Hi, we need a rack-mount RF power supply for firms that build small plasma etch chambers. Their chamber wants up to 750 W at 13.56 MHz down a 50 ohm cable, with the host tool in charge and status visible at the front. Plan on 300 a year and a build cost of about $3,500 for parts and labour.

It goes into their JIS metric rack: panel 480 x 149 mm, slots 465 mm apart across and 100 mm apart in height, opening 450 mm wide. The runners inside are 436 mm apart, with their tops 67 mm above the panel's lower edge, and they start 40 mm behind the rack face. Other units sit right above and below. Keep within 550 mm behind the rack face, without cables, and under 30 kg. The room is 5 to 35 °C, mains is three-phase 200 V, and there's no cooling water. Their cables come from behind: an N plug for RF, two 36-way ribbon plugs, two 25-way D-subs, a five-pin A-coded M12 fieldbus, a two-pin interlock plug with an M12 ring, and two BNCs that keep several generators in step.

It'll often be switched on into an unlit chamber and has to survive that. If the safety loop opens, the lid comes off or it overheats, the power must stop even when the software has hung. Hold the frequency within 0.05% and harmonics at least 25 dB down. Nobody should be able to touch anything live from outside. A technician should be able to change the fan, a fuse or a failed power stage on a bench without taking the frame apart.

# The design

**What 750 W means in volts, amps and heat**

750 W into 50 ohm is √(750 × 50) = 194 V and 3.9 A. I allow 30.2 A at 40 V for the RF stages, or 1,208 W, so about 460 W of that stays inside as heat. Four transistors at 107 W each make 428 W of it. Mains input is about 1,500 W, or 1,500 / (√3 × 200) = 4.3 A a line at unity power factor. Units above and below rule out air through the top or bottom.

**Getting the power**

1. *Two equal power stages, added.* The chosen transistors are rated 300 W. One push-pull pair gives 600 W at most, which is too little. Two pairs have 1,200 W of rating, and one block design is built 600 times a year, which serves the cost aim.

2. *Output transformer with three turns to one.* This turns 50 ohm into 5.6 ohm. For 390 W a block, the drains swing √(2 × 390 × 5.6) = 66 V between them, or 33 V each from a 40 V supply. A two-to-one transformer would need 49 V each, which 40 V cannot give. The primary is two copper tubes in ferrite sleeves, joined at one end by a copper plate.

3. *Combiner and filter from one coil.* Nine turns of 2.5 mm wire give 0.8 µH under the shield, which is 68 ohm at 13.56 MHz. That is close to the 70.7 ohm a combiner arm needs, and the same coil serves the harmonic filter, so one coil is wound four times. A 100 ohm flanged resistor takes any imbalance between the blocks.

4. *A bought 40 V supply.* It gives 37 A against 30.2 A needed and weighs 3.8 kg. A mains-frequency transformer of this power weighs about 12 kg and would take the unit past 30 kg. Designing our own supply for 300 a year works against the cost aim.

**Getting the heat out of 149 mm**

5. *Folded fins in a channel.* Each transistor pair sits on a copper plate, 80 x 127 x 10 mm, which spreads its heat over the sink. The sink is an aluminium channel, 146 x 62 x 310 mm. It holds 30 folded fins 51 mm high at 4.4 mm pitch, with about 30 × 2 × 0.051 × 0.31 = 0.95 m² of surface. Extruded fins at 8 mm pitch would number only 16 in that width, with about half the surface.

6. *One rear fan, ducted.* The 120 mm fan stands outside the rear panel. Above the sink lies open space up to the lid, while the gaps between fins are 3.6 mm, so an unducted fan would draw mostly past the fins. The duct closes onto the end of the sink. A 50 x 60 mm window in the partition lets the fan draw the supply bay too.

7. *Inlets at front and sides.* The holes are 4.5 mm, too small for a finger. A perforated screen behind the fan keeps RF in. Its 3.2 mm squares at 4.1 mm pitch leave (3.2/4.1)² = 61% open.

**Two bays and a deck**

8. *Amplifier on the right, mains and supply on the left, boards on a deck above the supply.* With everything on the floor, the strip left beside sink and supply is 145 mm wide and, from the breaker's bracket to the front, about 335 mm long. No two of the output, driver and control boards fit side by side in it, and end to end they need at least 210 + 84 + 90 = 384 mm, before filter, contactor and 24 V supply. The deck's rear edge turns down as an apron, which keeps the supply's exhaust from returning to its intake.

9. *Case 430 mm wide with folded rails.* It passes between the runners with 3 mm a side. The rails are 2 mm steel and reach 9 mm out. With half of 30 kg on 50 mm of one rail's edge, the bending stress is 147 N × 8 mm / (50 × 2²/6) = 35 MPa, far below yield.

**Stopping without software**

10. *One series loop.* The contactor's coil current runs through the external loop, a switch under the lid and two 90 °C thermal switches on the sink. Any of them drops the 40 V supply. A command to the RF gate alone would depend on the controller.

11. *Fold-back for bad loads.* The control board limits forward power, reflected power, balance-resistor heat, drain current and transistor heat. Without the last, a moderate mismatch would bring an estimated 151 W a transistor. For each block the board takes 40 V times the drain current, less half the net output with 4% added for combiner and filter, and holds the rest to 2 × 117 = 234 W. Full power needs 40 × 15.1 − 1.04 × 750 / 2 = 214 W. Part power needs more, since the current falls only with the root of the power: near 450 W into 50 ohm the heat peaks at 40 × 11.7 − 1.04 × 450 / 2 = 234 W. A limit of 214 W would stop the power at about 226 W on its way up. Into an unlit chamber all the current may become heat, so it folds back to 2 × 234 / 40 = 11.7 A.

**Making 300 a year**

- Frame, deck, duct and brackets: steel sheet, mostly 1.5 mm, punched, folded and zinc-plated. No dedicated press tools are needed. Drawn collars give 2.8 mm of M3 thread, so there are few loose nuts. Holes must stay clear of bends.
- The RF jack's bracket is 3 mm steel, since it takes a hand's force on the plug.
- Covers, hood and shields: 1.5 mm aluminium. Front panel: 3 mm aluminium, painted.
- Terminal cover: 1.5 mm polycarbonate sheet, cut out and folded hot.
- Sink and rack ears: sawn aluminium profile, drilled and tapped. The sink's top is milled flat.
- Spreaders: milled copper. End plates: laser-cut copper.
- Boards: etched and assembled, with heavy parts soldered by hand.
- Bought: power supplies, filter, contactor, 20 A breaker, fan, transistors, ferrites, connectors and fasteners. Wire ahead of the fuses is AWG12, to match the breaker.

**Order of assembly**

1. Press nuts and standoffs into the sheets.
2. Fit partition, breaker bracket, supplies, filter, contactor, fuse board and duct to the chassis, then the lid switch and breaker.
3. Build up the rear panel with its sockets and fan, and fit it.
4. Add the front wall, the deck with its boards, and the left side.
5. Solder the transformers to the loose amplifier boards, screw boards and transistors to the copper, and screw both blocks to the sink. Lower the amplifier in and wire it.
6. Fit hood, shields, right side, covers, rails, ears, front panel and terminal cover.

**Check against the brief**

The model that follows still lacks the second contactor, the line fuses and the lower supply voltage named below, and all three must come before release.

- 750 W: to be tested. I estimate the drive would suffice for about 900 W.
- Frequency within 0.05%, harmonics 25 dB down: to be tested. A crystal sets the first, the filter the second.
- $3,500: not costed. Repeated blocks and coils, bought supplies, folded fins and untooled sheet serve it.
- Panel and slots: met, 480 x 149 mm and 465 x 100 mm.
- 450 mm opening: met, 448.2 mm over the ear screws' heads.
- Runners: met. Rail undersides are at 67 mm with 6 mm of overlap, and the ears end 34 mm behind the rack face.
- Neighbours above and below: met, 149 mm high with plain covers.
- Depth: met, 488 mm to the fan's screw heads.
- Mass: met, 23 kg.
- Mains and host cables: met, each has its socket or terminals. Control by the host and keeping several generators in step aren't shown yet: the pin assignments and commands must be asked of the buyer, then both functions tested.
- Status at the front: met, eight lamps.
- 5 to 35 °C: missed at part power. At 750 W I estimate 137 °C at the hottest junction against a 140 °C limit, which is thin, but near 450 W it is 35 + 102 × 117 / 107 = 147 °C. The supply must be turned down to 38 V, where the heat peaks at (38 × 15.1)² / (4 × 390) = 211 W a block, or 106 W a transistor. That leaves the transistors 5 V beyond their 33 V swing, and whether they still give 750 W is to be tested. The first unit needs a heat run on a dummy load, at part power too.
- Unlit chamber: missed. The worst case is a moderate mismatch, where 151 W a transistor would give 35 + 102 × 151 / 107 = 179 °C. The fold-back holds each transistor to 117 W, which still gives 147 °C against 140 °C. With the supply at 38 V its limit must come down to 107 W, which gives 137 °C, still thin and to be tested. This costs power into a bad match. The peak drain voltage at full reflection, before the fold-back acts, must also be worked out against the transistors' rating, then tested at all phases.
- Stop without software: missed. The series loop does it only as long as the single contactor's contacts do not weld. A second contactor must go in series on the same loop, with restart blocked if either welds. Room for it has to be found: of the 104 mm between the first and the front wall it takes 58 mm, and the 46 mm left must hold the wires at both its ends, while those from filter to contactor alone have 56 mm. The 40 V supply's run-down time is to be tested.
- Nothing live in reach: met. The barriers between the mains terminals stand 14.5 mm apart, which lets a 12 mm finger in, so a polycarbonate cover is screwed to the four posts round them. It is closed on all sides but for three wire slots, 7 mm wide, and gaps of about 4 mm at its folded corners.
- Service: missed for the 40 V supply's own fuses, which lie inside it, under the deck. Line fuses that blow first must be added within reach from above; their place has to be worked out, and a rating that bears the supply's inrush yet blows before its own fuses. The rest is met: the other fuses are open from above, the fan's leads pull out through a grommet, and a power block lifts out whole once the hood is off.

One more trade-off: calibration is done with the lid off, so a bench fixture holds the lid switch. Live mains lies open there, so the fixture is a full cover with holes only over the trimmers.

design.py (build123d, millimetres) builds the pieces and their assembly, and ends with product, the parts list, where each made piece names the folder of its shop programs. Its other words: bodies: what moves as one, the first standing still; joins: how the copies of a body hold; joints: a tree, each at 0 in the pose drawn; holds_by: the pair that keeps a setting, or hand, or load; loose: taken away before the rest moves; flexible: thin and springy; stops: copies that meet at the end of a range; order: each copy with the way it comes from, and how far; show: about six seconds of the product at work; slack: loose by nature, but captive; edge: stands at a table's edge; in_place: wound, tied or threaded where it sits; yearly: how many are made in a year; spec: the ratings, loads, sizes and flows of such a product; harnesses: wires and cables with their ends, holds and runs, cut to length. Part 1 of 3:

FILE: design.py
"""Rack-mount RF generator, 13.56 MHz, 750 W. The connector face lies in y = 0, the rack face at y = DEPTH."""
from itertools import cycle

from build123d import *


RIGHT, FRONT, UP = Vector(1, 0, 0), Vector(0, 1, 0), Vector(0, 0, 1)
LEFT, REAR, DOWN = -RIGHT, -FRONT, -UP
CUT = Mode.SUBTRACT


def seats(out, points):
    """Places whose z axis points along out."""
    return [Plane(tuple(point), z_dir=out).location for point in points]


def on_rear(x, z, proud=0):
    return Plane.XZ.location * Pos(x, z, proud)


def corners(place, dx, dy, z=0):
    return [place * Pos(i * dx / 2, j * dy / 2, z) for i in (-1, 1) for j in (-1, 1)]


def pair(place, dx, dy, z=0):
    return [place * Pos(i * dx / 2, i * dy / 2, z) for i in (-1, 1)]


def raised(places, z):
    return [place * Pos(0, 0, z) for place in places]


def behind(places, depth):
    """The far face of a stack so deep, seen from behind."""
    return [place * Rot(180, 0, 0) for place in raised(places, -depth)]


# Sheet metal and threads
T, RAIL_T, PANEL_T = 1.5, 2, 3  # bends have an inner radius of one thickness
OUTLET_T = 3  # bears a hand's force on the RF plug
BEND, LIP, INSET = 2 * T, 16, 10  # from a corner to the end of its bend, its flange and its screws
COLLAR = 1.3  # a collar gives 2.8 of M3 thread, more than a nut: the screw breaks first
COUNTERSINK, SUNK_HOLE, SUNK_HEAD = 6.3, 4.1, 5.5  # ISO 15065, for an ISO 7046 M3 head
PITCH = {2.6: 0.45, 3: 0.5, 4: 0.7, 12: 1, 15.88: 1.058}
CLEAR = {3: 3.4, 4: 4.5, 5: 5.5}
PAN_HEAD = {3: (5.6, 2.4), 4: (8, 3.1)}
STANDOFF_D, STANDOFF_H, SPACER_H, POST_H, TALL_POST_H = 4.2, 8, 10, 25, 35
BOARD_T, BOARD_RIM, BOARD_HOLE = 1.6, 5, 3.2
NUT_H, WASHER_T, BLOCK_WASHER_T, LOCK_T, LUG_T, CLINCH_D = 4.7, 1, 0.8, 0.6, 0.8, 5.4
SPRING_T = {3: 1, 4: 0.9}

# Case
WIDTH, HEIGHT = 430, 149
DEPTH = 450
SIDE_X, INNER_X, MID_Z = WIDTH / 2, WIDTH / 2 - T, HEIGHT / 2
COVER_W, END_LIP_X, END_LIP_H = 425, 198, 134
PANEL_W, RACK_X, RACK_Z = 480, 465, 100  # JIS C 6010 rack face
RACK_SLOT, RACK_NOTCH, PANEL_SCREW_PITCH = (10, 7), 15, 66.5
VENT_D, VENT_PITCH, VENT_COLUMNS, VENT_ROWS, VENT_Z = 4.5, 10, 33, 4, 31.5
LAMP_X, LAMP_Z, LAMP_GRID, LAMP_D = -118, 94, (35, 10, 2, 4), 5.5
RAIL_Y, RAIL_Z, RAIL_H, RAIL_W = 2, 67, 20, 9  # they pass the 450 opening of a JIS rack
RAIL_L, RAIL_HOLE_Z, RAIL_PITCH = 400, 11, 120
EAR_W, EAR_L, EAR_T, EAR_HOLE_Y, WALL_SCREW_PITCH = PANEL_W / 2 - SIDE_X, 40, 6, 28, 45
SIDE_VENT_Y, SIDE_VENT_ZS, SIDE_VENT_COLUMNS = 255, (42, 117), 27
FLOOR_Z, FLOOR_L, FLOOR_RIM = 8, 410, 10
DECK_Z, DECK_Y, DECK_L = 98.5, 250, 275
FAN_GATE, WIRE_GATE, WIRE_GATE_X = (122, 72), (80, 34), -115  # openings in the deck's apron
WALL_X, WALL_TOP, WALL_TAB_Z, WALL_TAB = 58, 144, 116, (46, 21)  # partition
AIR_WINDOWS = [((68, 52), (50, 60)), ((425, 56), (28, 68))]
DUCT_TOP, DUCT_GAP, DUCT_SCREW_YS = 130, 0.5, (30, 80)
GROMMET_YS, GROMMET_Z, GROMMET_HOLE = (140, 172, 236, 279, 310, 345, 375), 124, 20

# Connector face
OUTLET_X, OUTLET_Z, OUTLET_NOTCH, OUTLET_SCREW_Z, OUTLET_SCREW_PITCH = -186, 119, 26.4, 133.5, 40
N_THREAD, N_FLANGE, N_FLANGE_T, N_HOLES, N_BODY, N_PLUG_L = 15.88, 25.4, 2, 18.26, 14, 38  # N jack, 5/8-24
BREAKER_X, BREAKER_Z, BREAKER_WINDOW = -132, 74, (62, 39.5)
BREAKER_W, BREAKER_H, BREAKER_D, BREAKER_POLE, BREAKER_HOLES = 60, 72, 58, 20, (20, 56)
HANDLE_PIVOT, HANDLE_SWING = (0, 4, -13), 36
BRACKET_W, BRACKET_L, BREAKER_CLAMP = 72, 35, 35
CHEEK_Y = BREAKER_D + (BRACKET_L + BEND) / 2
BLOCK_X, BLOCK_Z, BLOCK_POLE, BLOCK_H, POST_Z, POST_PITCH = -48.5, 32, 16.7, 12, 28.5, 39
BLOCK_BACK = 24  # the inner lugs stand clear of the interface board
TERMINAL_COVER_SIZE, WIRE_SLOT = (85, 52), (7, 20)  # a slot admits a wire but no finger
EARTH_X, EARTH_Z, EARTH_SEAT = -119.5, 15, -T - LOCK_T - NUT_H
OUTER_LUG, INNER_LUG = NUT_H + WASHER_T + LUG_T, EARTH_SEAT - LUG_T
ROUND_X, ROUND_Z, ROUND_PITCH = -66, 101.5, 20.5
KEY_FLAT = 1  # keeps the interlock socket from turning in the panel
RIBBON_XS, RIBBON_Z, RIBBON_WINDOW, RIBBON_FIXING = (-47.5, -22), 99, (16.5, 70), 59.7  # 36-way ribbon
RIBBON_PITCH, BAIL_PITCH, BAIL_OPEN = 2.16, 66, 25
DSUB_XS, DSUB_Z, DSUB_WINDOW, DSUB_FIXING = (4.5, 25.5), 87, (13, 55.5), 47.04  # D-sub 25
DSUB_PITCH, DSUB_ROWS, DSUB_THREAD = 2.77, 2.84, 2.6
BUS_X, BUS_Z, BUS_HOLE, BUS_FIXING = 17, 128, 22, (14, -14)  # M12, A-coded
FAN_X, FAN_Z, FAN_S, FAN_T, FAN_HOLES, FAN_BORE, FAN_HUB = 125.5, 66.5, 120, 38, 105, 114, 56
SCREEN_T, SCREEN_HOLE, SCREEN_PITCH, SCREEN_COUNT = 0.8, 3.2, 4.1, 31
GUARD_WIRE, GUARD_R, GUARD_PITCH, GUARD_RINGS, GUARD_LEG = 1.6, 8, 5.6, 10, 6
LEAD_X, LEAD_Z, FAN_EARTH_Z, WALL_SCREW_X = 50.5, 57, 77.5, 46

# Contacts in the order of their numbers, seen from outside: a long row begins at the top, M12 pins count anticlockwise
RIBBON_PINS = [Pos(x, (8.5 - k) * RIBBON_PITCH) for x in (-2.15, 2.15) for k in range(18)]
DSUB_PINS = [Pos((row - 0.5) * DSUB_ROWS, (6 - row / 2 - k) * DSUB_PITCH) for row in (0, 1) for k in range(13 - row)]
BUS_PINS, BNC_PINS, LOOP_PINS = [*PolarLocations(2.5, 4, 45), Pos()], [Pos(), *corners(Pos(), 6.7, 6.7)], pair(Pos(), 4, 0)
TAIL_D, TAIL_HOLE = 0.7, 1

HANK_TURNS, HANK_RISE, RF_HANK_R, LOOP_HANK_R = 3, 8.2, 122, 64
RF_HANK, LOOP_HANK = Pos(-38, 245, HEIGHT + 5.2), Pos(-110, 45, HEIGHT + 18.6) * Rot(0, -12, 0)

# Bought power units
SUPPLY_SIZE, SUPPLY_HOLES = (126.5, 280, 82), (100, 240)
AUX_SIZE, AUX_HOLES = (51, 78, 28), (0, 55)
FILTER_SIZE, FILTER_HOLES = (56, 100, 42), (66, 60)
CONTACTOR_SIZE, CONTACTOR_HOLES, CLAMP_PITCH = (45, 58, 57), (54, 40), 10
SWITCH_SIZE, SWITCH_T, SWITCH_HOLES = (27.8, 15.9), 10.3, (22.2, -10.3)  # V3 microswitch
SWITCH_TABS = raised([Pos(-9, -SWITCH_SIZE[1] / 2) * Rot(0, 0, -90), *pair(Pos(SWITCH_SIZE[0] / 2, 1.5), 0, 6)], SWITCH_T / 2)
LEVER_HINGE, PLUNGER = Pos(-11.5, 8.2, SWITCH_T / 2), Pos(6.3, 8.85, SWITCH_T / 2) * Rot(90, 0, 0)
LEVER_L, LEVER_TILT, LEVER_PRESSED, ROLLER_TOP = 25, 6.9, 6, 14.6  # the top cover presses it through 6 of its 6.9 degrees

# Amplifier
SINK_W, SINK_L, SINK_H, SINK_BASE, SINK_WALL = 146, 310, 62, 10, 8
FIN_COUNT, FIN_PITCH, FIN_T, FIN_H = 30, 4.4, 0.8, 51
SINK_FOOT_PITCH, TAP_DEPTH, PILOT_DEPTH = 260, 10, 12
BLOCK_PITCH, THERMAL_X, THERMAL_HOLES = 139, 12 * FIN_PITCH, 24  # threads run out between the fin pack's crests
SPREADER_W, SPREADER_L, SPREADER_T = 80, 127, 10
SPREADER_HOLES, COUNTERBORE, AMP_HOLES, AMP_OVERHANG = (16 * FIN_PITCH, 84), (8, 5.5), (70, 116), 25
FET_PITCH, FET_Y, FET_D, FET_FLANGE, FET_HOLES, FET_SEAT, FET_EAR = 32, -14, 16, (29, 6.5), 22.2, 2.7, 2.5
TRENCH_W, AMP_PORT_X, AMP_PORTS = 26, -56, {"drive": -46, "draw": -10, "supply": 20, "out": 50}
LINER_D, LINER_WALL, LINER_PITCH, LINER_Y, LINER_Z = 9, 0.5, 19, 25, 10  # the winding leaves the flange screws free
SLEEVE_D, SLEEVE_BORE, SLEEVE_L = 17.5, 9.5, 28.5
END_PLATE_T, END_PLATE_W, END_PLATE_H, SLIP = 1, 17, 19, 0.2
LINER_L = SLEEVE_L + 4 * END_PLATE_T
WINDING_WIRE, WINDING_LEADS, WINDING_LEAD_Y = 1.6, 10, LINER_L / 2 + 8
INPUT_Y, INPUT_CORE, INPUT_FEET = -50, (13.3, 14.3, 7.5), (6, 17)
TRIMMER_X, TRIMMER_Y = 24, -46
HOOD_W, HOOD_H, HOOD_L, HOOD_SCREW_PITCH = 137, 72, SINK_L - 2 * (LIP - T), 24 * FIN_PITCH
HOOD_X, HOOD_WINDOW = -5.5, (120, 46)  # it lifts out between the partition and the side's lip

# Boards and their lids
INTERFACE_SIZE, INTERFACE_AT, INTERFACE_T = (116, 86), (-21, 99), 2.4  # thick, since it takes the push of the plugs
OUTPUT_SIZE, DRIVER_SIZE, CONTROL_SIZE, LAMP_SIZE, FUSE_SIZE = (84, 210), (84, 90), (110, 90), (70, 60), (36, 90)
COIL_D, COIL_L, COIL_Z, COIL_WIRE, COIL_HOLE, COIL_X, COIL_YS = 24, 36, 17, 2.5, 2.8, 20, (56, -2)
COIL_SPOTS = [(k * COIL_X, y) for y in COIL_YS for k in (-1, 1)]
COIL_LEGS = [leg for spot in COIL_SPOTS for leg in pair(Pos(*spot), 0, COIL_L)]
LOAD_Y, LOAD_FLANGE, LOAD_HOLES, LOAD_EAR, LOAD_TABS = 82, (9.5, 25), 18.4, 2, 21
LOAD_PLATE, LOAD_PLATE_T, LOAD_PLATE_Y, LOAD_PLATE_HOLES = (64, 106), 5, 43, (24, 90)
COUPLER_Y, NULL_PITCH = -72, (28, -30)
NULL_TRIMMERS = pair(Pos(0, COUPLER_Y), *NULL_PITCH)
LID_GAP, LID_NOTCH, LID_VENT_COLUMNS = 1.5, (22, 22), 12
OUTPUT_PORTS = {"in A": (20, 105), "in B": (-20, 105), "out": (0, -105), "meter": (42, -70)}
DRIVER_PORTS = {"ext in": (-18, -45), "ext out": (12, -45), "A": (42, -22), "B": (42, 22), "control": (-10, 45)}
INTERFACE_PORTS = {"ext in": (36, 13), "ext out": (36, -8)}  # their legs come out between the sockets
SMA_D, SMA_H, SMA_AXIS, SMA_REACH, SMA_BACK = 6.35, 9.5, 4, 11.5, 4.5
LINK_NETS = "+5V GND +24V LOOP TXD RXD CANTX CANRX RUN SET FWD_MON REF_MON RF_EN BUS_OFF GND"
DRIVER_NETS, LAMP_NETS, METER_NETS = "+24V GND RF_EN EXT_SEL ALC", "+5V GND MOSI SCK LATCH", "GND FWD REF UNBAL"
DRAW_NETS = "GND DRAW"

# Where the units stand
OUTLET = on_rear(OUTLET_X, OUTLET_Z, -T)
N_PLUG, LOOSE_PLUG = OUTLET * Pos(0, 0, 7.5), Pos(-35, 170, HEIGHT + 10.5) * Rot(0, 90, 0)
BREAKER, BLOCK, EARTH = on_rear(BREAKER_X, BREAKER_Z), on_rear(BLOCK_X, BLOCK_Z), on_rear(EARTH_X, EARTH_Z)
SCREEN, FAN, GUARD = (on_rear(FAN_X, FAN_Z, proud) for proud in (0, SCREEN_T, SCREEN_T + FAN_T))
*BNCS, INTERLOCK = (on_rear(ROUND_X, ROUND_Z + k * ROUND_PITCH) for k in (1, 0, -1))
RIBBONS, DSUBS = [on_rear(x, RIBBON_Z) for x in RIBBON_XS], [on_rear(x, DSUB_Z) for x in DSUB_XS]
BAILS = [at * Pos(0, k * BAIL_PITCH / 2) * Rot(-k * n * BAIL_OPEN, 0, 0) for n, at in enumerate(RIBBONS) for k in (-1, 1)]
BUS, FAN_LEAD = on_rear(BUS_X, BUS_Z), on_rear(LEAD_X, LEAD_Z)
SOCKET_FOOT = -T - SPACER_H
INTERFACE = on_rear(*INTERFACE_AT, SOCKET_FOOT) * Rot(0, 180, 0)
SOCKET_PINS = [[at * pin for pin in pins] for places, pins in [
    (BNCS, BNC_PINS), ([INTERLOCK], LOOP_PINS), (RIBBONS, RIBBON_PINS), (DSUBS, DSUB_PINS), ([BUS], BUS_PINS)] for at in places]
LAMPS = on_rear(LAMP_X, LAMP_Z, STANDOFF_H + BOARD_T - DEPTH) * Rot(0, 180, 0)
SUPPLY, AUX, FILTER, CONTACTOR = (Pos(x, y, FLOOR_Z) for x, y in ((-22, 253), (-183, 345), (-128, 180), (-122, 315)))
FUSES = Pos(-5, 78, FLOOR_Z - T + STANDOFF_H) * Rot(0, 0, 90)  # in the open bay behind the deck
COVER_SWITCH = Plane((WALL_X, 424, HEIGHT - T - ROLLER_TOP), REAR, LEFT).location
OUTPUT, DRIVER, CONTROL = (Pos(x, y, DECK_Z - T + STANDOFF_H) for x, y in ((-153, 230), (-43, 165), (-43, 295)))
SINK = Pos(135, 255, FLOOR_Z + SINK_H)
DUCT_RIGHT, DUCT_FRONT = SINK.position.X + SINK_W / 2, SINK.position.Y - SINK_L / 2 - DUCT_GAP
SINK_BLOCKS = [Pos(0, k * BLOCK_PITCH / 2) for k in (-1, 1)]
SINK_THERMALS = [at * Pos(THERMAL_X, FET_Y) for at in SINK_BLOCKS]
FET_SPOTS = [Pos(k * FET_PITCH / 2, FET_Y, -FET_SEAT) * Rot(0, 0, 45) for k in (-1, 1)]
AMPS = [SINK * at * Pos(0, 0, SPREADER_T) for at in SINK_BLOCKS]
THERMALS = [SINK * at for at in SINK_THERMALS]
FETS = [amp * at for amp in AMPS for at in FET_SPOTS]
TRANSFORMERS = [amp * Pos(0, LINER_Y, BOARD_T + LINER_Z) for amp in AMPS]
LINERS = [at * Rot(90, 0, 0) for transformer in TRANSFORMERS for at in pair(transformer, LINER_PITCH, 0)]
COILS = [OUTPUT * Pos(x, y, BOARD_T + COIL_Z) for x, y in COIL_SPOTS]
LOAD_SEAT = OUTPUT * Pos(0, 0, T - STANDOFF_H + LOAD_PLATE_T)
AMP_JACKS = [Pos(AMP_PORT_X, AMP_PORTS[port], BOARD_T) for port in ("drive", "out")]
JACKS = [INTERFACE * Pos(*spot, INTERFACE_T) for spot in INTERFACE_PORTS.values()] + [amp * at for at in AMP_JACKS for amp in AMPS]
*ELBOWS, COAX_END = [board * Pos(*spot, BOARD_T) * Rot(0, 0, turn) * Pos(0, -SMA_BACK)
                     for board, ports, turns in ((DRIVER, DRIVER_PORTS, (180, 180, -90, -90)), (OUTPUT, OUTPUT_PORTS, (0, 0, 180)))
                     for spot, turn in zip(ports.values(), turns)]
COVERS = [Pos(0, DEPTH / 2, 0) * Rot(0, 180, 0), Pos(0, DEPTH / 2, HEIGHT)]
RAILS = [Pos(k * SIDE_X, RAIL_Y + RAIL_L / 2, RAIL_Z) * Rot(0, 0, 90 - 90 * k) for k in (-1, 1)]
EARS = [Pos(k * SIDE_X, DEPTH, MID_Z) * Rot(0, 90 - 90 * k, 0) for k in (-1, 1)]
GROMMETS = seats(LEFT, [(WALL_X, y, GROMMET_Z) for y in GROMMET_YS])
DECK_GROMMET = Pos(-97, 352, DECK_Z)
STRAPS = [place * Rot(0, 0, turn) * Pos(-r, 0, HANK_TURNS * HANK_RISE / 2)
          for place, r in ((LOOP_HANK, LOOP_HANK_R), (RF_HANK, RF_HANK_R)) for turn in (0, 180)]
TIES = [(on, Plane(at, along.cross(up), up)) for on, at, up, along in [
    ("Chassis-1", (-95, 119, FLOOR_Z), UP, REAR), ("Partition-1", (WALL_X, 31, 45), LEFT, REAR),
    ("Chassis-1", (-97, 272, FLOOR_Z), UP, FRONT), ("Chassis-1", (-165, 262, FLOOR_Z), UP, RIGHT),
    ("Breaker bracket-1", (BREAKER_X + BRACKET_W / 2, 74, 95), RIGHT, UP),
    ("Deck-1", (0, 378, DECK_Z), UP, LEFT), ("Deck-1", (-85, 378, DECK_Z), UP, LEFT),
    *[("Deck-1", (45, y, DECK_Z), UP, FRONT) for y in (122, 205, 325)],
    ("Heat sink-1", (190, 240, SINK.position.Z), UP, REAR),
    ("Chassis-1", (-97, 368, FLOOR_Z), UP, FRONT)]]


def board_holes(place, size, z=0):
    return corners(place, size[0] - 2 * BOARD_RIM, size[1] - 2 * BOARD_RIM, z)


def side_seats(k, spots):
    return seats(RIGHT * k, [(k * SIDE_X, y, z) for y, z in spots])


# Screw seats: each lies under a head or its washer and points away from the work
COVER_HOLES = [*GridLocations(WIDTH - 2 * INSET, 130, 2, 4), *GridLocations(140, DEPTH - 2 * INSET, 2, 2)]
COVER_SCREWS = [cover * at for cover in COVERS for at in COVER_HOLES]
END_SPOTS = [(y, MID_Z + k * WALL_SCREW_PITCH) for y in (INSET, DEPTH - INSET) for k in (-1, 1)]
FLOOR_SPOTS = [(y, FLOOR_Z - T + INSET) for y in (45, 165, 285, 405)]
DECK_SPOTS = [(DECK_Y + dy, DECK_Z - INSET) for dy in (-120, 0, 120)]
LEFT_SCREWS, RIGHT_SCREWS = side_seats(-1, END_SPOTS + FLOOR_SPOTS + DECK_SPOTS), side_seats(1, END_SPOTS + FLOOR_SPOTS)
SIDE_SCREWS = LEFT_SCREWS + RIGHT_SCREWS
RAIL_HOLES = seats(RIGHT, [(RAIL_T, (k - 1.5) * RAIL_PITCH, RAIL_HOLE_Z) for k in range(4)])
EAR_HOLES = seats(RIGHT, [(EAR_T, -EAR_HOLE_Y, k * WALL_SCREW_PITCH) for k in (-1, 0, 1)])
EAR_THREADS = seats(FRONT, [(RACK_X / 2 - SIDE_X, 0, k * PANEL_SCREW_PITCH) for k in (-1, 0, 1)])
EAR_SLOTS = pair(on_rear(RACK_X / 2 - SIDE_X, 0), 0, RACK_Z)
PANEL_SCREWS = [ear * at for ear in EARS for at in raised(EAR_THREADS, PANEL_T)]
WALL_REAR_SCREWS = pair(on_rear(WALL_SCREW_X, WALL_TAB_Z), 0, 31)
WALL_FRONT_SCREWS = seats(FRONT, [at.position + FRONT * DEPTH for at in WALL_REAR_SCREWS])
WALL_FOOT_SCREWS = seats(DOWN, [(WALL_X + T - INSET, y, FLOOR_Z - T) for y, _ in FLOOR_SPOTS])
DECK_SCREWS = seats(RIGHT, [(WALL_X + T, y, z) for y, z in DECK_SPOTS])
DUCT_SCREWS = (seats(LEFT, [(WALL_X, y, DUCT_TOP - INSET) for y in DUCT_SCREW_YS])
               + seats(DOWN, [(DUCT_RIGHT - INSET, y, FLOOR_Z - T) for y in DUCT_SCREW_YS]))
OUTLET_SCREWS = pair(on_rear(OUTLET_X, OUTLET_SCREW_Z), OUTLET_SCREW_PITCH, 0)
JACK_SCREWS = corners(OUTLET, N_HOLES, N_HOLES, N_FLANGE_T)
OUTLET_THREADS = raised(OUTLET_SCREWS, -T) + raised(JACK_SCREWS, -N_FLANGE_T)
BREAKER_SCREWS = pair(BREAKER, *BREAKER_HOLES, -18)
BRACKET_SCREWS = corners(Pos(BREAKER_X, CHEEK_Y, FLOOR_Z + T), BRACKET_W + 2 * (INSET - T), 18)
BLOCK_SCREWS = pair(BLOCK, 4 * BLOCK_POLE, 0, BLOCK_H)
TERMINAL_POSTS = corners(on_rear(BLOCK_X, POST_Z), 4 * BLOCK_POLE, POST_PITCH)
SPACER_SCREWS = [on_rear(x, z) for x, z in ((-72.5, 135), (-72.5, 63), (30.5, 135), (15, 63))]
FAN_SCREWS = corners(GUARD, FAN_HOLES, FAN_HOLES, GUARD_WIRE)
FAN_EARTH, AUX_EARTH = on_rear(LEAD_X, FAN_EARTH_Z, LUG_T), AUX * Pos(0, -120, LUG_T)
SUPPLY_SCREWS = corners(SUPPLY * Rot(180, 0, 0), *SUPPLY_HOLES, T)
AUX_SCREWS = pair(AUX * Rot(180, 0, 0), *AUX_HOLES, T)
FOOT_SCREWS = BRACKET_SCREWS + pair(FILTER, *FILTER_HOLES, T) + pair(CONTACTOR, *CONTACTOR_HOLES, T)
SINK_FEET = corners(Rot(180, 0, 0), SINK_W - SINK_WALL, SINK_FOOT_PITCH, SINK_H)
SINK_SCREWS = [SINK * at for at in raised(SINK_FEET, T)]
HOOD_HOLES = corners(Pos(), HOOD_SCREW_PITCH, HOOD_L + 2 * (INSET - T), T)
SINK_THREADS = {4: [hole for at in SINK_BLOCKS for hole in corners(at, *SPREADER_HOLES)],
                3: [hole for at in SINK_THERMALS for hole in pair(at, 0, THERMAL_HOLES)] + raised(HOOD_HOLES, -T)}
SPREADER_THREADS = corners(Pos(), *AMP_HOLES) + [hole for at in FET_SPOTS for hole in pair(at, FET_HOLES, 0)]
SPREADER_SCREWS = [at for amp in AMPS for at in corners(amp, *SPREADER_HOLES, -COUNTERBORE[1])]
FLANGE_SCREWS = [at for fet in FETS for at in pair(fet, FET_HOLES, 0, FET_EAR)]
LID_POSTS = board_holes(OUTPUT, OUTPUT_SIZE, BOARD_T) + board_holes(DRIVER, DRIVER_SIZE, BOARD_T)
LOAD_THREADS, LOAD_PLATE_THREADS = pair(Pos(0, LOAD_Y), 0, LOAD_HOLES), corners(Pos(0, LOAD_PLATE_Y), *LOAD_PLATE_HOLES)
LOAD_SCREWS = [LOAD_SEAT * at for at in raised(LOAD_THREADS, LOAD_EAR)]
LOAD_PLATE_SCREWS = [LOAD_SEAT * at for at in behind(LOAD_PLATE_THREADS, LOAD_PLATE_T + T)]
CONTROL_SCREWS, FUSE_SCREWS = board_holes(CONTROL, CONTROL_SIZE, BOARD_T), board_holes(FUSES, FUSE_SIZE, BOARD_T)
LAMP_SCREWS = board_holes(LAMPS * Rot(180, 0, 0), LAMP_SIZE)
SHELL_POSTS = [post for at, fixing in zip(RIBBONS + DSUBS, [RIBBON_FIXING] * 2 + [DSUB_FIXING] * 2) for post in pair(at, 0, fixing)]
INTERFACE_SCREWS, SOCKET_SCREWS = (
    behind(places, INTERFACE_T - SOCKET_FOOT) for places in (SPACER_SCREWS, SHELL_POSTS + pair(BUS, *BUS_FIXING)))
FLOOR_STANDOFFS, DECK_STANDOFFS, LAMP_STANDOFFS = (
    raised(heads, -BOARD_T - STANDOFF_H) for heads in (FUSE_SCREWS, LID_POSTS + CONTROL_SCREWS, LAMP_SCREWS))
CLINCH_NUTS = {
    "Chassis": behind(FOOT_SCREWS, 2 * T) + behind([AUX_EARTH], LUG_T + T), "Partition": behind(WALL_REAR_SCREWS, 2 * T),
    "Breaker bracket": behind(pair(BREAKER, *BREAKER_HOLES), BREAKER_D + T),
    "Rear panel": behind(BLOCK_SCREWS, BLOCK_H + T) + behind(corners(SCREEN, FAN_HOLES, FAN_HOLES), T) + behind([FAN_EARTH], LUG_T + T),
    **{side: [rail * at for at in behind(RAIL_HOLES, RAIL_T + T)] + [ear * at for at in behind(EAR_HOLES, EAR_T + T)]
       for side, rail, ear in zip(("Left side", "Right side"), RAILS, EARS)}}


# Features, added to the piece that is being built
def flange(corner, web, way, length, leg=LIP, t=T):
    """A right-angle bend and its leg. From the middle of the outer corner the sheet lies along web, the leg along way."""
    with BuildSketch(Plane(corner, x_dir=web, z_dir=web.cross(way))) as section:
        with Locations((2 * t, 2 * t)):
            Circle(2 * t)
            Circle(t, mode=CUT)
        Rectangle(2 * t, 2 * t, align=Align.MIN, mode=Mode.INTERSECT)
        with Locations((0, 2 * t)):
            Rectangle(t, leg - 2 * t, align=Align.MIN)
    extrude(section.sketch, length / 2, both=True)


def rounds(*steps, mode=Mode.ADD):
    """Cylinders on the z axis: (diameter, from, to)."""
    for d, low, high in steps:
        with Locations((0, 0, (low + high) / 2)):
            Cylinder(d / 2, high - low, mode=mode)


def block(width, length, low, high, mode=Mode.ADD):
    with Locations((0, 0, (low + high) / 2)):
        Box(width, length, high - low, mode=mode)


def holes(places, d, depth=T):
    with Locations(*places):
        rounds((d, -depth, 0), mode=CUT)


def countersinks(places):
    with Locations(*places):
        CounterSinkHole(SUNK_HOLE / 2, COUNTERSINK / 2, T, 90)


def collars(sheet, screws):
    """Drawn collars, tapped M3, for those screws that meet this sheet one thickness under their heads."""
    met = [at for at in raised(screws, -T) if sheet.part.is_inside((at * Pos(0, 0, -T / 2)).position)]
    with Locations(*met):
        rounds((3 + T, -T - COLLAR, -T))
    holes(met, 3, T + COLLAR)


def sma_holes(places, t=BOARD_T):
    holes(places, 1.5, t)
    holes([leg for at in places for leg in corners(at, 5.08, 5.08)], 1.7, t)


def vents(place, columns, depth=T, rows=VENT_ROWS):
    holes([place * at for n in (0, 1) for at in GridLocations(VENT_PITCH, VENT_PITCH, columns - n, rows - n)], VENT_D, depth)


def socket_foot(pins, fixing=None):
    """Solder tails through the interface board, and threads for the screws that earth a shell and take the plug's forces."""
    if pins:
        with Locations(*pins):
            rounds((TAIL_D, SOCKET_FOOT - INTERFACE_T - 1, SOCKET_FOOT))
    if fixing:
        holes(behind(pair(Pos(), *fixing), -SOCKET_FOOT), 3, 6)


def screw_heads(places, d):
    """The slotted heads of a bought unit's own screws."""
    with Locations(*places):
        rounds((d, 0, d / 3))
        block(d, 0.6, d / 6, d / 3, CUT)


def hexagon(flats, low, high, mode=Mode.ADD):
    with BuildSketch(Plane.XY.offset(low)) as section:
        RegularPolygon(flats / 2, 6, major_radius=False, rotation=30)
    extrude(section.sketch, high - low, mode=mode)


def keystone(width, length, low, high, mode=Mode.ADD):
    """The D shape of a multi-way connector, its length along y."""
    with BuildSketch(Plane.XY.offset(low)) as section:
        Trapezoid(length, width, 80, rotation=-90)
        fillet(section.vertices(), width / 4)
    extrude(section.sketch, high - low, mode=mode)


# Case: the pieces of the frame share their origin, the middle of the lower rear edge
def end_wall(y, inward, top_from):
    """A pan that closes one end of the case."""
    with Locations(Vector(0, y, MID_Z) + inward * T / 2):
        Box(2 * (INNER_X - BEND), T, HEIGHT - 2 * (T + BEND))
    flange((0, y, T), UP, inward, 2 * END_LIP_X)
    flange(((top_from + END_LIP_X) / 2, y, HEIGHT - T), DOWN, inward, END_LIP_X - top_from)
    for k in (-1, 1):
        flange((k * INNER_X, y, MID_Z), LEFT * k, inward, END_LIP_H)


def make_rear_panel():
    with BuildPart() as panel:
        end_wall(0, FRONT, top_from=-161)
        with BuildSketch(Plane.XZ):
            with Locations((OUTLET_X, OUTLET_Z - OUTLET_NOTCH / 2)):
                Rectangle(OUTLET_NOTCH, HEIGHT, align=(Align.CENTER, Align.MIN))
            with Locations((BREAKER_X, BREAKER_Z)):
                Rectangle(*BREAKER_WINDOW)
            with Locations(*[(x, RIBBON_Z) for x in RIBBON_XS]):
                Rectangle(*RIBBON_WINDOW)
            with Locations(*[(x, DSUB_Z) for x in DSUB_XS]):
                Rectangle(*DSUB_WINDOW)
            with Locations((ROUND_X, ROUND_Z - ROUND_PITCH)):
                Circle(6.1)
                with Locations((0, -6.1)):
                    Rectangle(12, 2 * KEY_FLAT, mode=CUT)
        extrude(amount=-T, mode=CUT)
        holes([SCREEN], FAN_BORE)
        holes([BUS], BUS_HOLE)
        holes(BNCS, 13)
        holes([FAN_LEAD, BLOCK, *pair(BLOCK, 2 * BLOCK_POLE, 0)], 12)
        holes([EARTH], CLEAR[5])
        holes(WALL_REAR_SCREWS, CLEAR[4])
        holes(OUTLET_SCREWS + SPACER_SCREWS + TERMINAL_POSTS, CLEAR[3])
        holes(CLINCH_NUTS["Rear panel"], CLINCH_D)
        collars(panel, COVER_SCREWS + SIDE_SCREWS)
    return panel.part


def make_front_wall():
    with BuildPart() as wall:
        end_wall(DEPTH, REAR, top_from=-END_LIP_X)
        with BuildSketch(Plane.XZ.offset(-DEPTH)):
            with Locations((0, VENT_Z)):
                Rectangle(VENT_COLUMNS * VENT_PITCH, VENT_ROWS * VENT_PITCH)
            with Locations((LAMP_X, LAMP_Z)), GridLocations(*LAMP_GRID):
                Circle(3)
        extrude(amount=T, mode=CUT)
        holes(raised(LAMP_STANDOFFS, T), STANDOFF_D)
        countersinks(WALL_FRONT_SCREWS)
        collars(wall, COVER_SCREWS + SIDE_SCREWS)
    return wall.part


def side_panel(k, screws, nuts, vent_zs):
    with BuildPart() as side:
        with Locations((k * (SIDE_X - T / 2), DEPTH / 2, MID_Z)):
            Box(T, DEPTH, HEIGHT - 2 * (T + BEND))
        flange((k * SIDE_X, DEPTH / 2, T), UP, LEFT * k, DEPTH)
        flange((k * SIDE_X, DEPTH / 2, HEIGHT - T), DOWN, LEFT * k, DEPTH)
        countersinks(screws)
        holes(nuts, CLINCH_D)
        collars(side, COVER_SCREWS)
        with Locations(*SINK_SCREWS):
            block(INSET, INSET, 0, FLOOR_Z, CUT)  # way for a driver past the lower lip
        for z in vent_zs:
            vents(Plane((k * SIDE_X, SIDE_VENT_Y, z), FRONT, RIGHT * k).location, SIDE_VENT_COLUMNS)
    return side.part


def make_right_side():
    return side_panel(1, RIGHT_SCREWS, CLINCH_NUTS["Right side"], SIDE_VENT_ZS[1:])


def make_left_side():
    return side_panel(-1, LEFT_SCREWS, CLINCH_NUTS["Left side"], SIDE_VENT_ZS)


def make_cover():
    with BuildPart() as cover:
        with BuildSketch():
            Rectangle(COVER_W, DEPTH)
        extrude(amount=-T)
        countersinks(COVER_HOLES)
    return cover.part


def make_front_panel():
    with BuildPart() as panel:
        with BuildSketch():
            Rectangle(PANEL_W, HEIGHT)
            with GridLocations(RACK_X + RACK_NOTCH, RACK_Z, 2, 2):
                SlotCenterToCenter(RACK_NOTCH, RACK_NOTCH, mode=CUT)
            with GridLocations(RACK_X, PANEL_SCREW_PITCH, 2, 3):
                Circle(CLEAR[4] / 2, mode=CUT)
            with Locations((LAMP_X, LAMP_Z - MID_Z)), GridLocations(*LAMP_GRID):
                Circle(LAMP_D / 2, mode=CUT)
        extrude(amount=PANEL_T)
        vents(Pos(0, VENT_Z - MID_Z, PANEL_T), VENT_COLUMNS, PANEL_T)
    return panel.part


def make_rack_ear():  # the front panel's screws end inside it, so its back seats flat on the rack
    with BuildPart() as ear:
        with BuildSketch():
            Rectangle(EAR_W, EAR_T, align=(Align.MIN, Align.MAX))
            Rectangle(EAR_T, EAR_L, align=(Align.MIN, Align.MAX))
        extrude(amount=HEIGHT / 2, both=True)
        with BuildSketch(*EAR_SLOTS):
            SlotOverall(*RACK_SLOT)
        extrude(amount=EAR_T, mode=CUT)
        holes(EAR_HOLES, CLEAR[4], EAR_T)
        holes(EAR_THREADS, 4, EAR_T)
    return ear.part


def make_slide_rail():
    with BuildPart() as rail:
        with Locations((RAIL_T / 2, 0)):
            block(RAIL_T, RAIL_L, 2 * RAIL_T, RAIL_H)
        flange((0, 0, 0), UP, RIGHT, RAIL_L, RAIL_W, RAIL_T)
        holes(RAIL_HOLES, CLEAR[4], RAIL_T)
    return rail.part


def make_chassis():
    rear, rim = (DEPTH - FLOOR_L) / 2, INNER_X - 1.5 * BEND
    with BuildPart() as chassis:
        with BuildSketch(Plane.XY.offset(FLOOR_Z)):
            with Locations((0, DEPTH / 2)):
                Rectangle(2 * (INNER_X - BEND), FLOOR_L - 2 * BEND)
            with Locations((WALL_X, T + DUCT_GAP)):
                Rectangle(INNER_X - BEND - WALL_X, DUCT_FRONT, align=Align.MIN)  # floor of the fan duct
        extrude(amount=-T)
        for k in (-1, 1):
            flange((k * INNER_X, DEPTH / 2, FLOOR_Z - T), LEFT * k, UP, FLOOR_L - 3 * BEND)
        flange((0, DEPTH - rear, FLOOR_Z - T), REAR, UP, 2 * rim, FLOOR_RIM)
        flange(((WALL_X - INSET - rim) / 2, rear, FLOOR_Z - T), FRONT, UP, WALL_X - INSET + rim, FLOOR_RIM)
        holes(WALL_FOOT_SCREWS + AUX_SCREWS + DUCT_SCREWS[2:], CLEAR[3])
        holes(SUPPLY_SCREWS + SINK_SCREWS, CLEAR[4])
        holes(raised(FLOOR_STANDOFFS, T), STANDOFF_D)
        holes(CLINCH_NUTS["Chassis"], CLINCH_D)
        collars(chassis, SIDE_SCREWS)
    return chassis.part


def make_partition():  # parts the amplifier bay from the supply bay
    foot = FLOOR_L - 4 * BEND
    with BuildPart() as wall:
        with BuildSketch(Plane.YZ.offset(WALL_X)):
            with Locations((DEPTH / 2, WALL_TOP)):
                Rectangle(DEPTH - 2 * (T + BEND), WALL_TOP - FLOOR_Z - FLOOR_RIM, align=(Align.CENTER, Align.MAX))
                Rectangle(foot, WALL_TOP - FLOOR_Z - BEND, align=(Align.CENTER, Align.MAX))
            for middle, size in AIR_WINDOWS:
                with Locations(middle):
                    Rectangle(*size, mode=CUT)
        extrude(amount=T)
        flange((WALL_X + T, DEPTH / 2, FLOOR_Z), UP, LEFT, foot)
        flange((WALL_X + T, T, WALL_TAB_Z), FRONT, LEFT, *WALL_TAB)
        flange((WALL_X + T, DEPTH - T, WALL_TAB_Z), REAR, LEFT, *WALL_TAB)
        holes(GROMMETS, GROMMET_HOLE)
        holes(DECK_SCREWS + DUCT_SCREWS[:2], CLEAR[3])
        holes(CLINCH_NUTS["Partition"], CLINCH_D)
        collars(wall, WALL_FOOT_SCREWS + WALL_FRONT_SCREWS + pair(COVER_SWITCH, *SWITCH_HOLES, T))
    return wall.part


def make_fan_duct():  # makes the fan draw through the fins rather than round the sink
    left, rear, front = WALL_X + T, T + DUCT_GAP, DUCT_FRONT - BEND
    x, y, width, length = (left + DUCT_RIGHT) / 2, (rear + front) / 2, DUCT_RIGHT - left - 2 * BEND, front - rear
    with BuildPart() as duct:
        with Locations((x, y)):
            block(width, length, DUCT_TOP - T, DUCT_TOP)
        flange((left, y, DUCT_TOP), RIGHT, DOWN, length)
        flange((DUCT_RIGHT, y, DUCT_TOP), LEFT, DOWN, length, DUCT_TOP - FLOOR_Z - BEND)
        with Locations((DUCT_RIGHT - T / 2, front)):
            block(T, 2 * BEND, FLOOR_Z + BEND, DUCT_TOP - INSET)
        flange((DUCT_RIGHT, y + BEND / 2, FLOOR_Z), UP, LEFT, length + BEND)
        flange((x, DUCT_FRONT, DUCT_TOP), REAR, DOWN, width, DUCT_TOP - SINK.position.Z + SINK_BASE)
        collars(duct, DUCT_SCREWS)
    return duct.part


def make_deck():  # its apron keeps the main supply's exhaust from going back to the intake
    middle, width, rear = (WALL_X - INNER_X) / 2, WALL_X + INNER_X, DECK_Y - DECK_L / 2 - BEND
    with BuildPart() as deck:
        with Locations((middle, DECK_Y)):
            block(width - 2 * BEND, DECK_L, DECK_Z - T, DECK_Z)
        for k in (-1, 1):
            flange((middle + k * width / 2, DECK_Y, DECK_Z), LEFT * k, DOWN, DECK_L)
        flange((middle, rear, DECK_Z), FRONT, DOWN, width - 3 * BEND, DECK_Z - FLOOR_Z - BEND)
        for x, (wide, high) in ((SUPPLY.position.X, FAN_GATE), (WIRE_GATE_X, WIRE_GATE)):
            with Locations((x, rear, FLOOR_Z)):
                block(wide, BEND, 0, high, CUT)
        holes(LOAD_PLATE_SCREWS + raised(LOAD_SCREWS, -LOAD_EAR - LOAD_PLATE_T), CLEAR[3])
        holes(raised(DECK_STANDOFFS, T), STANDOFF_D)
        holes([DECK_GROMMET], GROMMET_HOLE)
        collars(deck, LEFT_SCREWS + DECK_SCREWS)
    return deck.part


def make_outlet_bracket():
    with BuildPart() as bracket:
        with Locations((OUTLET_X, T + OUTLET_T / 2)):
            block(OUTLET_SCREW_PITCH + 9, OUTLET_T, OUTLET_Z - 16, HEIGHT - T - 2 * OUTLET_T)
        flange((OUTLET_X, T, HEIGHT - T), DOWN, FRONT, N_FLANGE, t=OUTLET_T)
        holes([OUTLET], N_BODY + 1, OUTLET_T)
        holes(OUTLET_THREADS, 3, OUTLET_T)
    return bracket.part


def make_breaker_bracket():  # the load wires pass under its web
    with BuildPart() as bracket:
        with Locations((BREAKER_X, BREAKER_D + T / 2, BREAKER_Z)):
            Box(BRACKET_W - 2 * BEND, T, BREAKER_H)
        for k in (-1, 1):
            x = BREAKER_X + k * BRACKET_W / 2
            flange((x, BREAKER_D, BREAKER_Z), LEFT * k, FRONT, BREAKER_H, BRACKET_L)
            with Locations((x - k * T / 2, CHEEK_Y)):
                block(T, BRACKET_L - BEND, FLOOR_Z + BEND, BREAKER_Z + BREAKER_H / 2)
            flange((x - k * T, CHEEK_Y, FLOOR_Z), UP, RIGHT * k, BRACKET_L - BEND)
        holes(BRACKET_SCREWS, CLEAR[4])
        holes(CLINCH_NUTS["Breaker bracket"], CLINCH_D)
    return bracket.part


def make_amplifier_hood():  # leads the air from the right side's vents across the boards and out by its window
    with BuildPart() as hood:
        with Locations((HOOD_X, 0)):
            block(HOOD_W, HOOD_L - 2 * BEND, HOOD_H - T, HOOD_H)
        for k in (-1, 1):
            flange((HOOD_X, k * HOOD_L / 2, HOOD_H), REAR * k, DOWN, HOOD_W, HOOD_H - BEND)
            flange((HOOD_X, k * (HOOD_L / 2 - T), 0), UP, FRONT * k, HOOD_W)
        with Locations(on_rear(HOOD_X, HOOD_H / 2, -HOOD_L / 2)):
            block(*HOOD_WINDOW, 0, T, CUT)
        holes(HOOD_HOLES, CLEAR[3])
        holes([at * Pos(k * TRIMMER_X, TRIMMER_Y, HOOD_H) for at in SINK_BLOCKS for k in (-1, 1)], CLEAR[4])  # to set the idle current
    return hood.part


def shield_lid(size, ports, post, vented=False):
    width, length = (s + 2 * (LID_GAP + T) for s in size)
    wall = post + BOARD_T + STANDOFF_H - 0.5
    with BuildPart() as lid:
        block(width - 2 * BEND, length - 2 * BEND, -T, 0)
        for k in (-1, 1):
            flange((k * width / 2, 0, 0), LEFT * k, DOWN, length - 3 * BEND, wall)
            flange((0, k * length / 2, 0), REAR * k, DOWN, width - 3 * BEND, wall)
        with Locations(*ports.values()):
            block(LID_NOTCH[0], LID_NOTCH[0], -wall, LID_NOTCH[1] - wall, CUT)
        holes(board_holes(Pos(), size), CLEAR[3])
        if vented:
            y = sum(COIL_YS) / 2
            vents(Pos(0, y) * Rot(0, 0, 90), LID_VENT_COLUMNS)
            for k in (-1, 1):
                vents(Plane((k * width / 2, y, -wall / 2), FRONT, RIGHT * k).location, LID_VENT_COLUMNS, rows=3)
            holes(NULL_TRIMMERS, VENT_D)
    return lid.part


def make_output_shield():
    return shield_lid(OUTPUT_SIZE, OUTPUT_PORTS, TALL_POST_H, vented=True)


def make_driver_shield():
    return shield_lid(DRIVER_SIZE, DRIVER_PORTS, POST_H)


def make_load_plate():  # spreads the balance resistor's heat into the deck
    with BuildPart() as plate:
        with Locations((0, LOAD_PLATE_Y)):
            block(*LOAD_PLATE, -LOAD_PLATE_T, 0)
        holes(COIL_LEGS, 10, LOAD_PLATE_T)
        holes(LOAD_THREADS + LOAD_PLATE_THREADS, 3, LOAD_PLATE_T)
    return plate.part


def make_terminal_cover():  # the mains wires leave through slots in its lower wall
    width, length = TERMINAL_COVER_SIZE
    wall = POST_H + T - 0.5
    with BuildPart() as cover:
        block(width - 2 * BEND, length - 2 * BEND, -T, 0)
        for k in (-1, 1):
            flange((k * width / 2, 0, 0), LEFT * k, DOWN, length - 3 * BEND, wall)
            flange((0, k * length / 2, 0), REAR * k, DOWN, width - 3 * BEND, wall)
        with Locations((0, -length / 2)), GridLocations(BLOCK_POLE, 0, 3, 1):
            block(WIRE_SLOT[0], 2 * BEND, -wall, WIRE_SLOT[1] - wall, CUT)
        holes(corners(Pos(), 4 * BLOCK_POLE, POST_PITCH), CLEAR[3])
    return cover.part


def make_fan_screen():  # keeps RF in; its edges run through the outer rows of holes
    side = (SCREEN_COUNT - 1) * SCREEN_PITCH
    screws = corners(Pos(), FAN_HOLES, FAN_HOLES)
    field = GridLocations(SCREEN_PITCH, SCREEN_PITCH, SCREEN_COUNT, SCREEN_COUNT)
    with BuildPart() as screen:
        with BuildSketch():
            Rectangle(side, side)
            with Locations(*[at for at in field if all((at.position - s.position).length > 5 for s in screws)]):
                Circle(SCREEN_HOLE / 2, mode=CUT)
            with Locations(*[at for at in field if at.position.length < FAN_BORE / 2]):
                Rectangle(SCREEN_HOLE, SCREEN_HOLE, mode=CUT)  # square where the air passes
            with Locations(*screws):
                Circle(CLEAR[4] / 2, mode=CUT)
        extrude(amount=SCREEN_T)
    return screen.part


# Amplifier
def make_heat_sink():
    with BuildPart() as sink:
        with BuildSketch(Plane.XZ) as profile:
            Rectangle(SINK_W, SINK_H, align=(Align.CENTER, Align.MAX))
            with Locations((0, -SINK_BASE)):
                Rectangle(SINK_W - 2 * SINK_WALL, SINK_H, align=(Align.CENTER, Align.MAX), mode=CUT)
            fillet(profile.vertices(), 0.8)
        extrude(amount=SINK_L / 2, both=True)
        for m, places in SINK_THREADS.items():
            holes(places, m, SINK_BASE)
        holes(SINK_FEET, 4, TAP_DEPTH)
        holes(SINK_FEET, 4 - PITCH[4], PILOT_DEPTH)
    return sink.part


def make_fin_pack():  # folded strip, bonded into the sink with conductive epoxy
    with BuildPart() as pack:
        with BuildSketch(Plane.XZ):
            with GridLocations(FIN_PITCH, 0, FIN_COUNT, 1):
                Rectangle(FIN_T, FIN_H)
            for k, crests in ((-1, FIN_COUNT // 2), (1, FIN_COUNT // 2 - 1)):
                with Locations((0, k * (FIN_H - FIN_T) / 2)), GridLocations(2 * FIN_PITCH, 0, crests, 1):
                    Rectangle(FIN_PITCH, FIN_T)
        extrude(amount=SINK_L / 2, both=True)
    return pack.part


def make_spreader():  # the thermal paste under it and under the transistors is left out
    with BuildPart() as spreader:
        block(SPREADER_W, SPREADER_L, -SPREADER_T, 0)
        with Locations((0, FET_Y)):
            block(SPREADER_W, TRENCH_W, -FET_SEAT, 0, CUT)
        with GridLocations(*SPREADER_HOLES, 2, 2):
            CounterBoreHole(CLEAR[4] / 2, COUNTERBORE[0] / 2, COUNTERBORE[1])
        holes(SPREADER_THREADS, 3, SPREADER_T)
    return spreader.part


def make_amplifier_board():
    with BuildPart() as board:
        with BuildSketch():
            with Locations((-AMP_OVERHANG / 2, 0)):
                RectangleRounded(SPREADER_W + AMP_OVERHANG, SPREADER_L, 2)
            with Locations(*raised(FET_SPOTS, FET_SEAT)):
                Circle(FET_D / 2 + 0.5, mode=CUT)
                SlotOverall(FET_FLANGE[0] + 1, FET_FLANGE[1] + 1, mode=CUT)
            with GridLocations(*AMP_HOLES, 2, 2):
                Circle(BOARD_HOLE / 2, mode=CUT)
            with GridLocations(*SPREADER_HOLES, 2, 2):
                SlotCenterToCenter(0.5, COUNTERBORE[0], rotation=90, mode=CUT)  # a block comes off the sink whole
            with Locations((SPREADER_W / 2, 0)), GridLocations(0, SPREADER_HOLES[1], 1, 2):
                Rectangle(SPREADER_W - SPREADER_HOLES[0], COUNTERBORE[0] + 0.5, mode=CUT)
            with Locations((AMP_PORT_X, AMP_PORTS["supply"] - 3.2)), GridLocations(12.3, 0, 2, 1):
                Circle(1.5, mode=CUT)  # pegs of the supply socket
        extrude(amount=BOARD_T)
        sma_holes(AMP_JACKS)
    return board.part


def make_liner():  # half of the output transformer's one-turn primary
    with BuildPart() as liner:
        with BuildSketch():
            Circle(LINER_D / 2)
            Circle(LINER_D / 2 - LINER_WALL, mode=CUT)
        extrude(amount=LINER_L / 2, both=True)
    return liner.part


def end_plate(liners):
    with BuildPart() as plate:
        with BuildSketch():
            with Locations((0, END_PLATE_H / 2 - LINER_Z)):
                Rectangle(END_PLATE_W + (liners - 1) * LINER_PITCH, END_PLATE_H)
            with GridLocations(LINER_PITCH, 0, liners, 1):
                Circle((LINER_D + SLIP) / 2, mode=CUT)
        extrude(amount=END_PLATE_T)
    return plate.part


def make_drain_plate():
    return end_plate(1)


def make_centre_tap():
    return end_plate(2)


def make_output_winding():  # three turns threaded through both liners, drawn as the room they take
    with BuildPart() as winding:
        with BuildSketch(mode=Mode.PRIVATE) as turn:
            SlotCenterToCenter(LINER_L, LINER_PITCH, rotation=90)
        with BuildSketch(Plane.XZ), Locations((LINER_PITCH / 2, 0)):
            Circle(LINER_D / 2 - LINER_WALL - 0.4)
        sweep(path=turn.sketch.wire())
        with Locations((0, WINDING_LEAD_Y)), GridLocations(WINDING_LEADS, 0, 2, 1):
            rounds((WINDING_WIRE, -LINER_Z, 0))
    return winding.part


def make_filter_coil():  # nine air-wound turns, 0.8 uH under the lid, drawn as the room they take
    with BuildPart() as coil:
        with BuildSketch(Plane.XZ):
            Circle((COIL_D + COIL_WIRE) / 2)
            Circle((COIL_D - COIL_WIRE) / 2, mode=CUT)
        extrude(amount=COIL_L / 2 + 1.5, both=True)
        with GridLocations(0, COIL_L, 1, 2):
            rounds((COIL_WIRE, -COIL_Z - BOARD_T - 1, -COIL_D / 2))
    return coil.part


def bare_board(size, place=Pos(), jacks=(), screws=None, t=BOARD_T, tails=()):
    with BuildPart() as board:
        with BuildSketch():
            RectangleRounded(*size, 2)
        extrude(amount=t)
        with Locations(place.inverse()):
            holes(screws or board_holes(place, size, t), BOARD_HOLE, t)
            if jacks:
                sma_holes(jacks, t)
            for pins in tails:
                holes(raised(pins, SOCKET_FOOT), TAIL_HOLE, t)
    return board.part


def make_interface_board():
    return bare_board(INTERFACE_SIZE, INTERFACE, JACKS[:2], INTERFACE_SCREWS + SOCKET_SCREWS, INTERFACE_T, SOCKET_PINS)


def make_output_board():
    blank = bare_board(OUTPUT_SIZE, OUTPUT, ELBOWS[4:] + [COAX_END])
    with BuildPart() as board:
        add(blank)
        with BuildSketch(), Locations((0, LOAD_Y)):
            RectangleRounded(LOAD_FLANGE[0] + 1, LOAD_FLANGE[1] + 1, 1)
        extrude(amount=BOARD_T, mode=CUT)
        holes(raised(COIL_LEGS, BOARD_T), COIL_HOLE, BOARD_T)
    return board.part

def make_driver_board():
    return bare_board(DRIVER_SIZE, DRIVER, ELBOWS[:4])


def make_control_board():
    return bare_board(CONTROL_SIZE)


def make_lamp_board():
    return bare_board(LAMP_SIZE)


def make_fuse_board():
    return bare_board(FUSE_SIZE)


# Bought: fan
def make_fan_frame():
    with BuildPart() as mouth:
        with Locations((0, 0, FAN_T - 2)):
            Cone(FAN_BORE / 2, 68, 4)
        block(FAN_S - 3, FAN_S - 3, 0, FAN_T, Mode.INTERSECT)
    with BuildPart() as frame:
        with BuildSketch(Plane.XY, Plane.XY.offset(FAN_T - 5)):
            RectangleRounded(FAN_S, FAN_S, 6)
        extrude(amount=5)
        rounds((FAN_S - 1, 0, FAN_T))
        with Locations((7 - FAN_S / 2, 38)):
            block(14, 14, 5, 20)  # terminal housing
        holes([Pos(0, 0, FAN_T)], FAN_BORE, FAN_T)
        add(mouth.part, mode=CUT)
        rounds((FAN_HUB, FAN_T - 6, FAN_T - 1))
        with PolarLocations(43, 3, start_angle=80):
            block(32, 5, FAN_T - 6, FAN_T - 3)
        holes(corners(Pos(), FAN_HOLES, FAN_HOLES, FAN_T), 4.3, FAN_T)
    return frame.part


def make_fan_rotor():
    with BuildPart() as blade:
        for r, chord, lean in ((FAN_HUB / 2 - 5, 32, 50), (FAN_BORE / 2, 54, 27)):
            with BuildSketch(Plane.YZ.offset(r)), Locations((0, 16)):
                Rectangle(chord, 1.5, rotation=lean)
        loft()
        rounds((FAN_BORE - 3, 0, FAN_T), mode=Mode.INTERSECT)
    with BuildPart() as rotor:
        rounds((FAN_HUB, 2, FAN_T - 6.4))
        with PolarLocations(0, 5):
            add(blade.part)
    return rotor.part


def make_fan_guard():
    r, reach = GUARD_WIRE / 2, FAN_HOLES / 2 ** 0.5
    with BuildPart() as leg:
        with BuildLine(Plane.XY.offset(r)):
            Line((6, -GUARD_LEG / 2), (reach, -GUARD_LEG / 2))
            CenterArc((reach, 0), GUARD_LEG / 2, -90, 180)
            Line((reach, GUARD_LEG / 2), (6, GUARD_LEG / 2))
        with BuildSketch(Plane.YZ.offset(6)), Locations((-GUARD_LEG / 2, r)):
            Circle(r)
        sweep()
    with BuildPart() as guard:
        with Locations((0, 0, GUARD_WIRE + r / 2)):
            for k in range(GUARD_RINGS):
                Torus(GUARD_R + k * GUARD_PITCH, r)
        with PolarLocations(0, 4, start_angle=45):
            add(leg.part)
        with PolarLocations(0, 2, start_angle=45, angular_range=180):
            block(2 * GUARD_R - 3, GUARD_LEG, r / 2, GUARD_WIRE)  # centre plate
    return guard.part
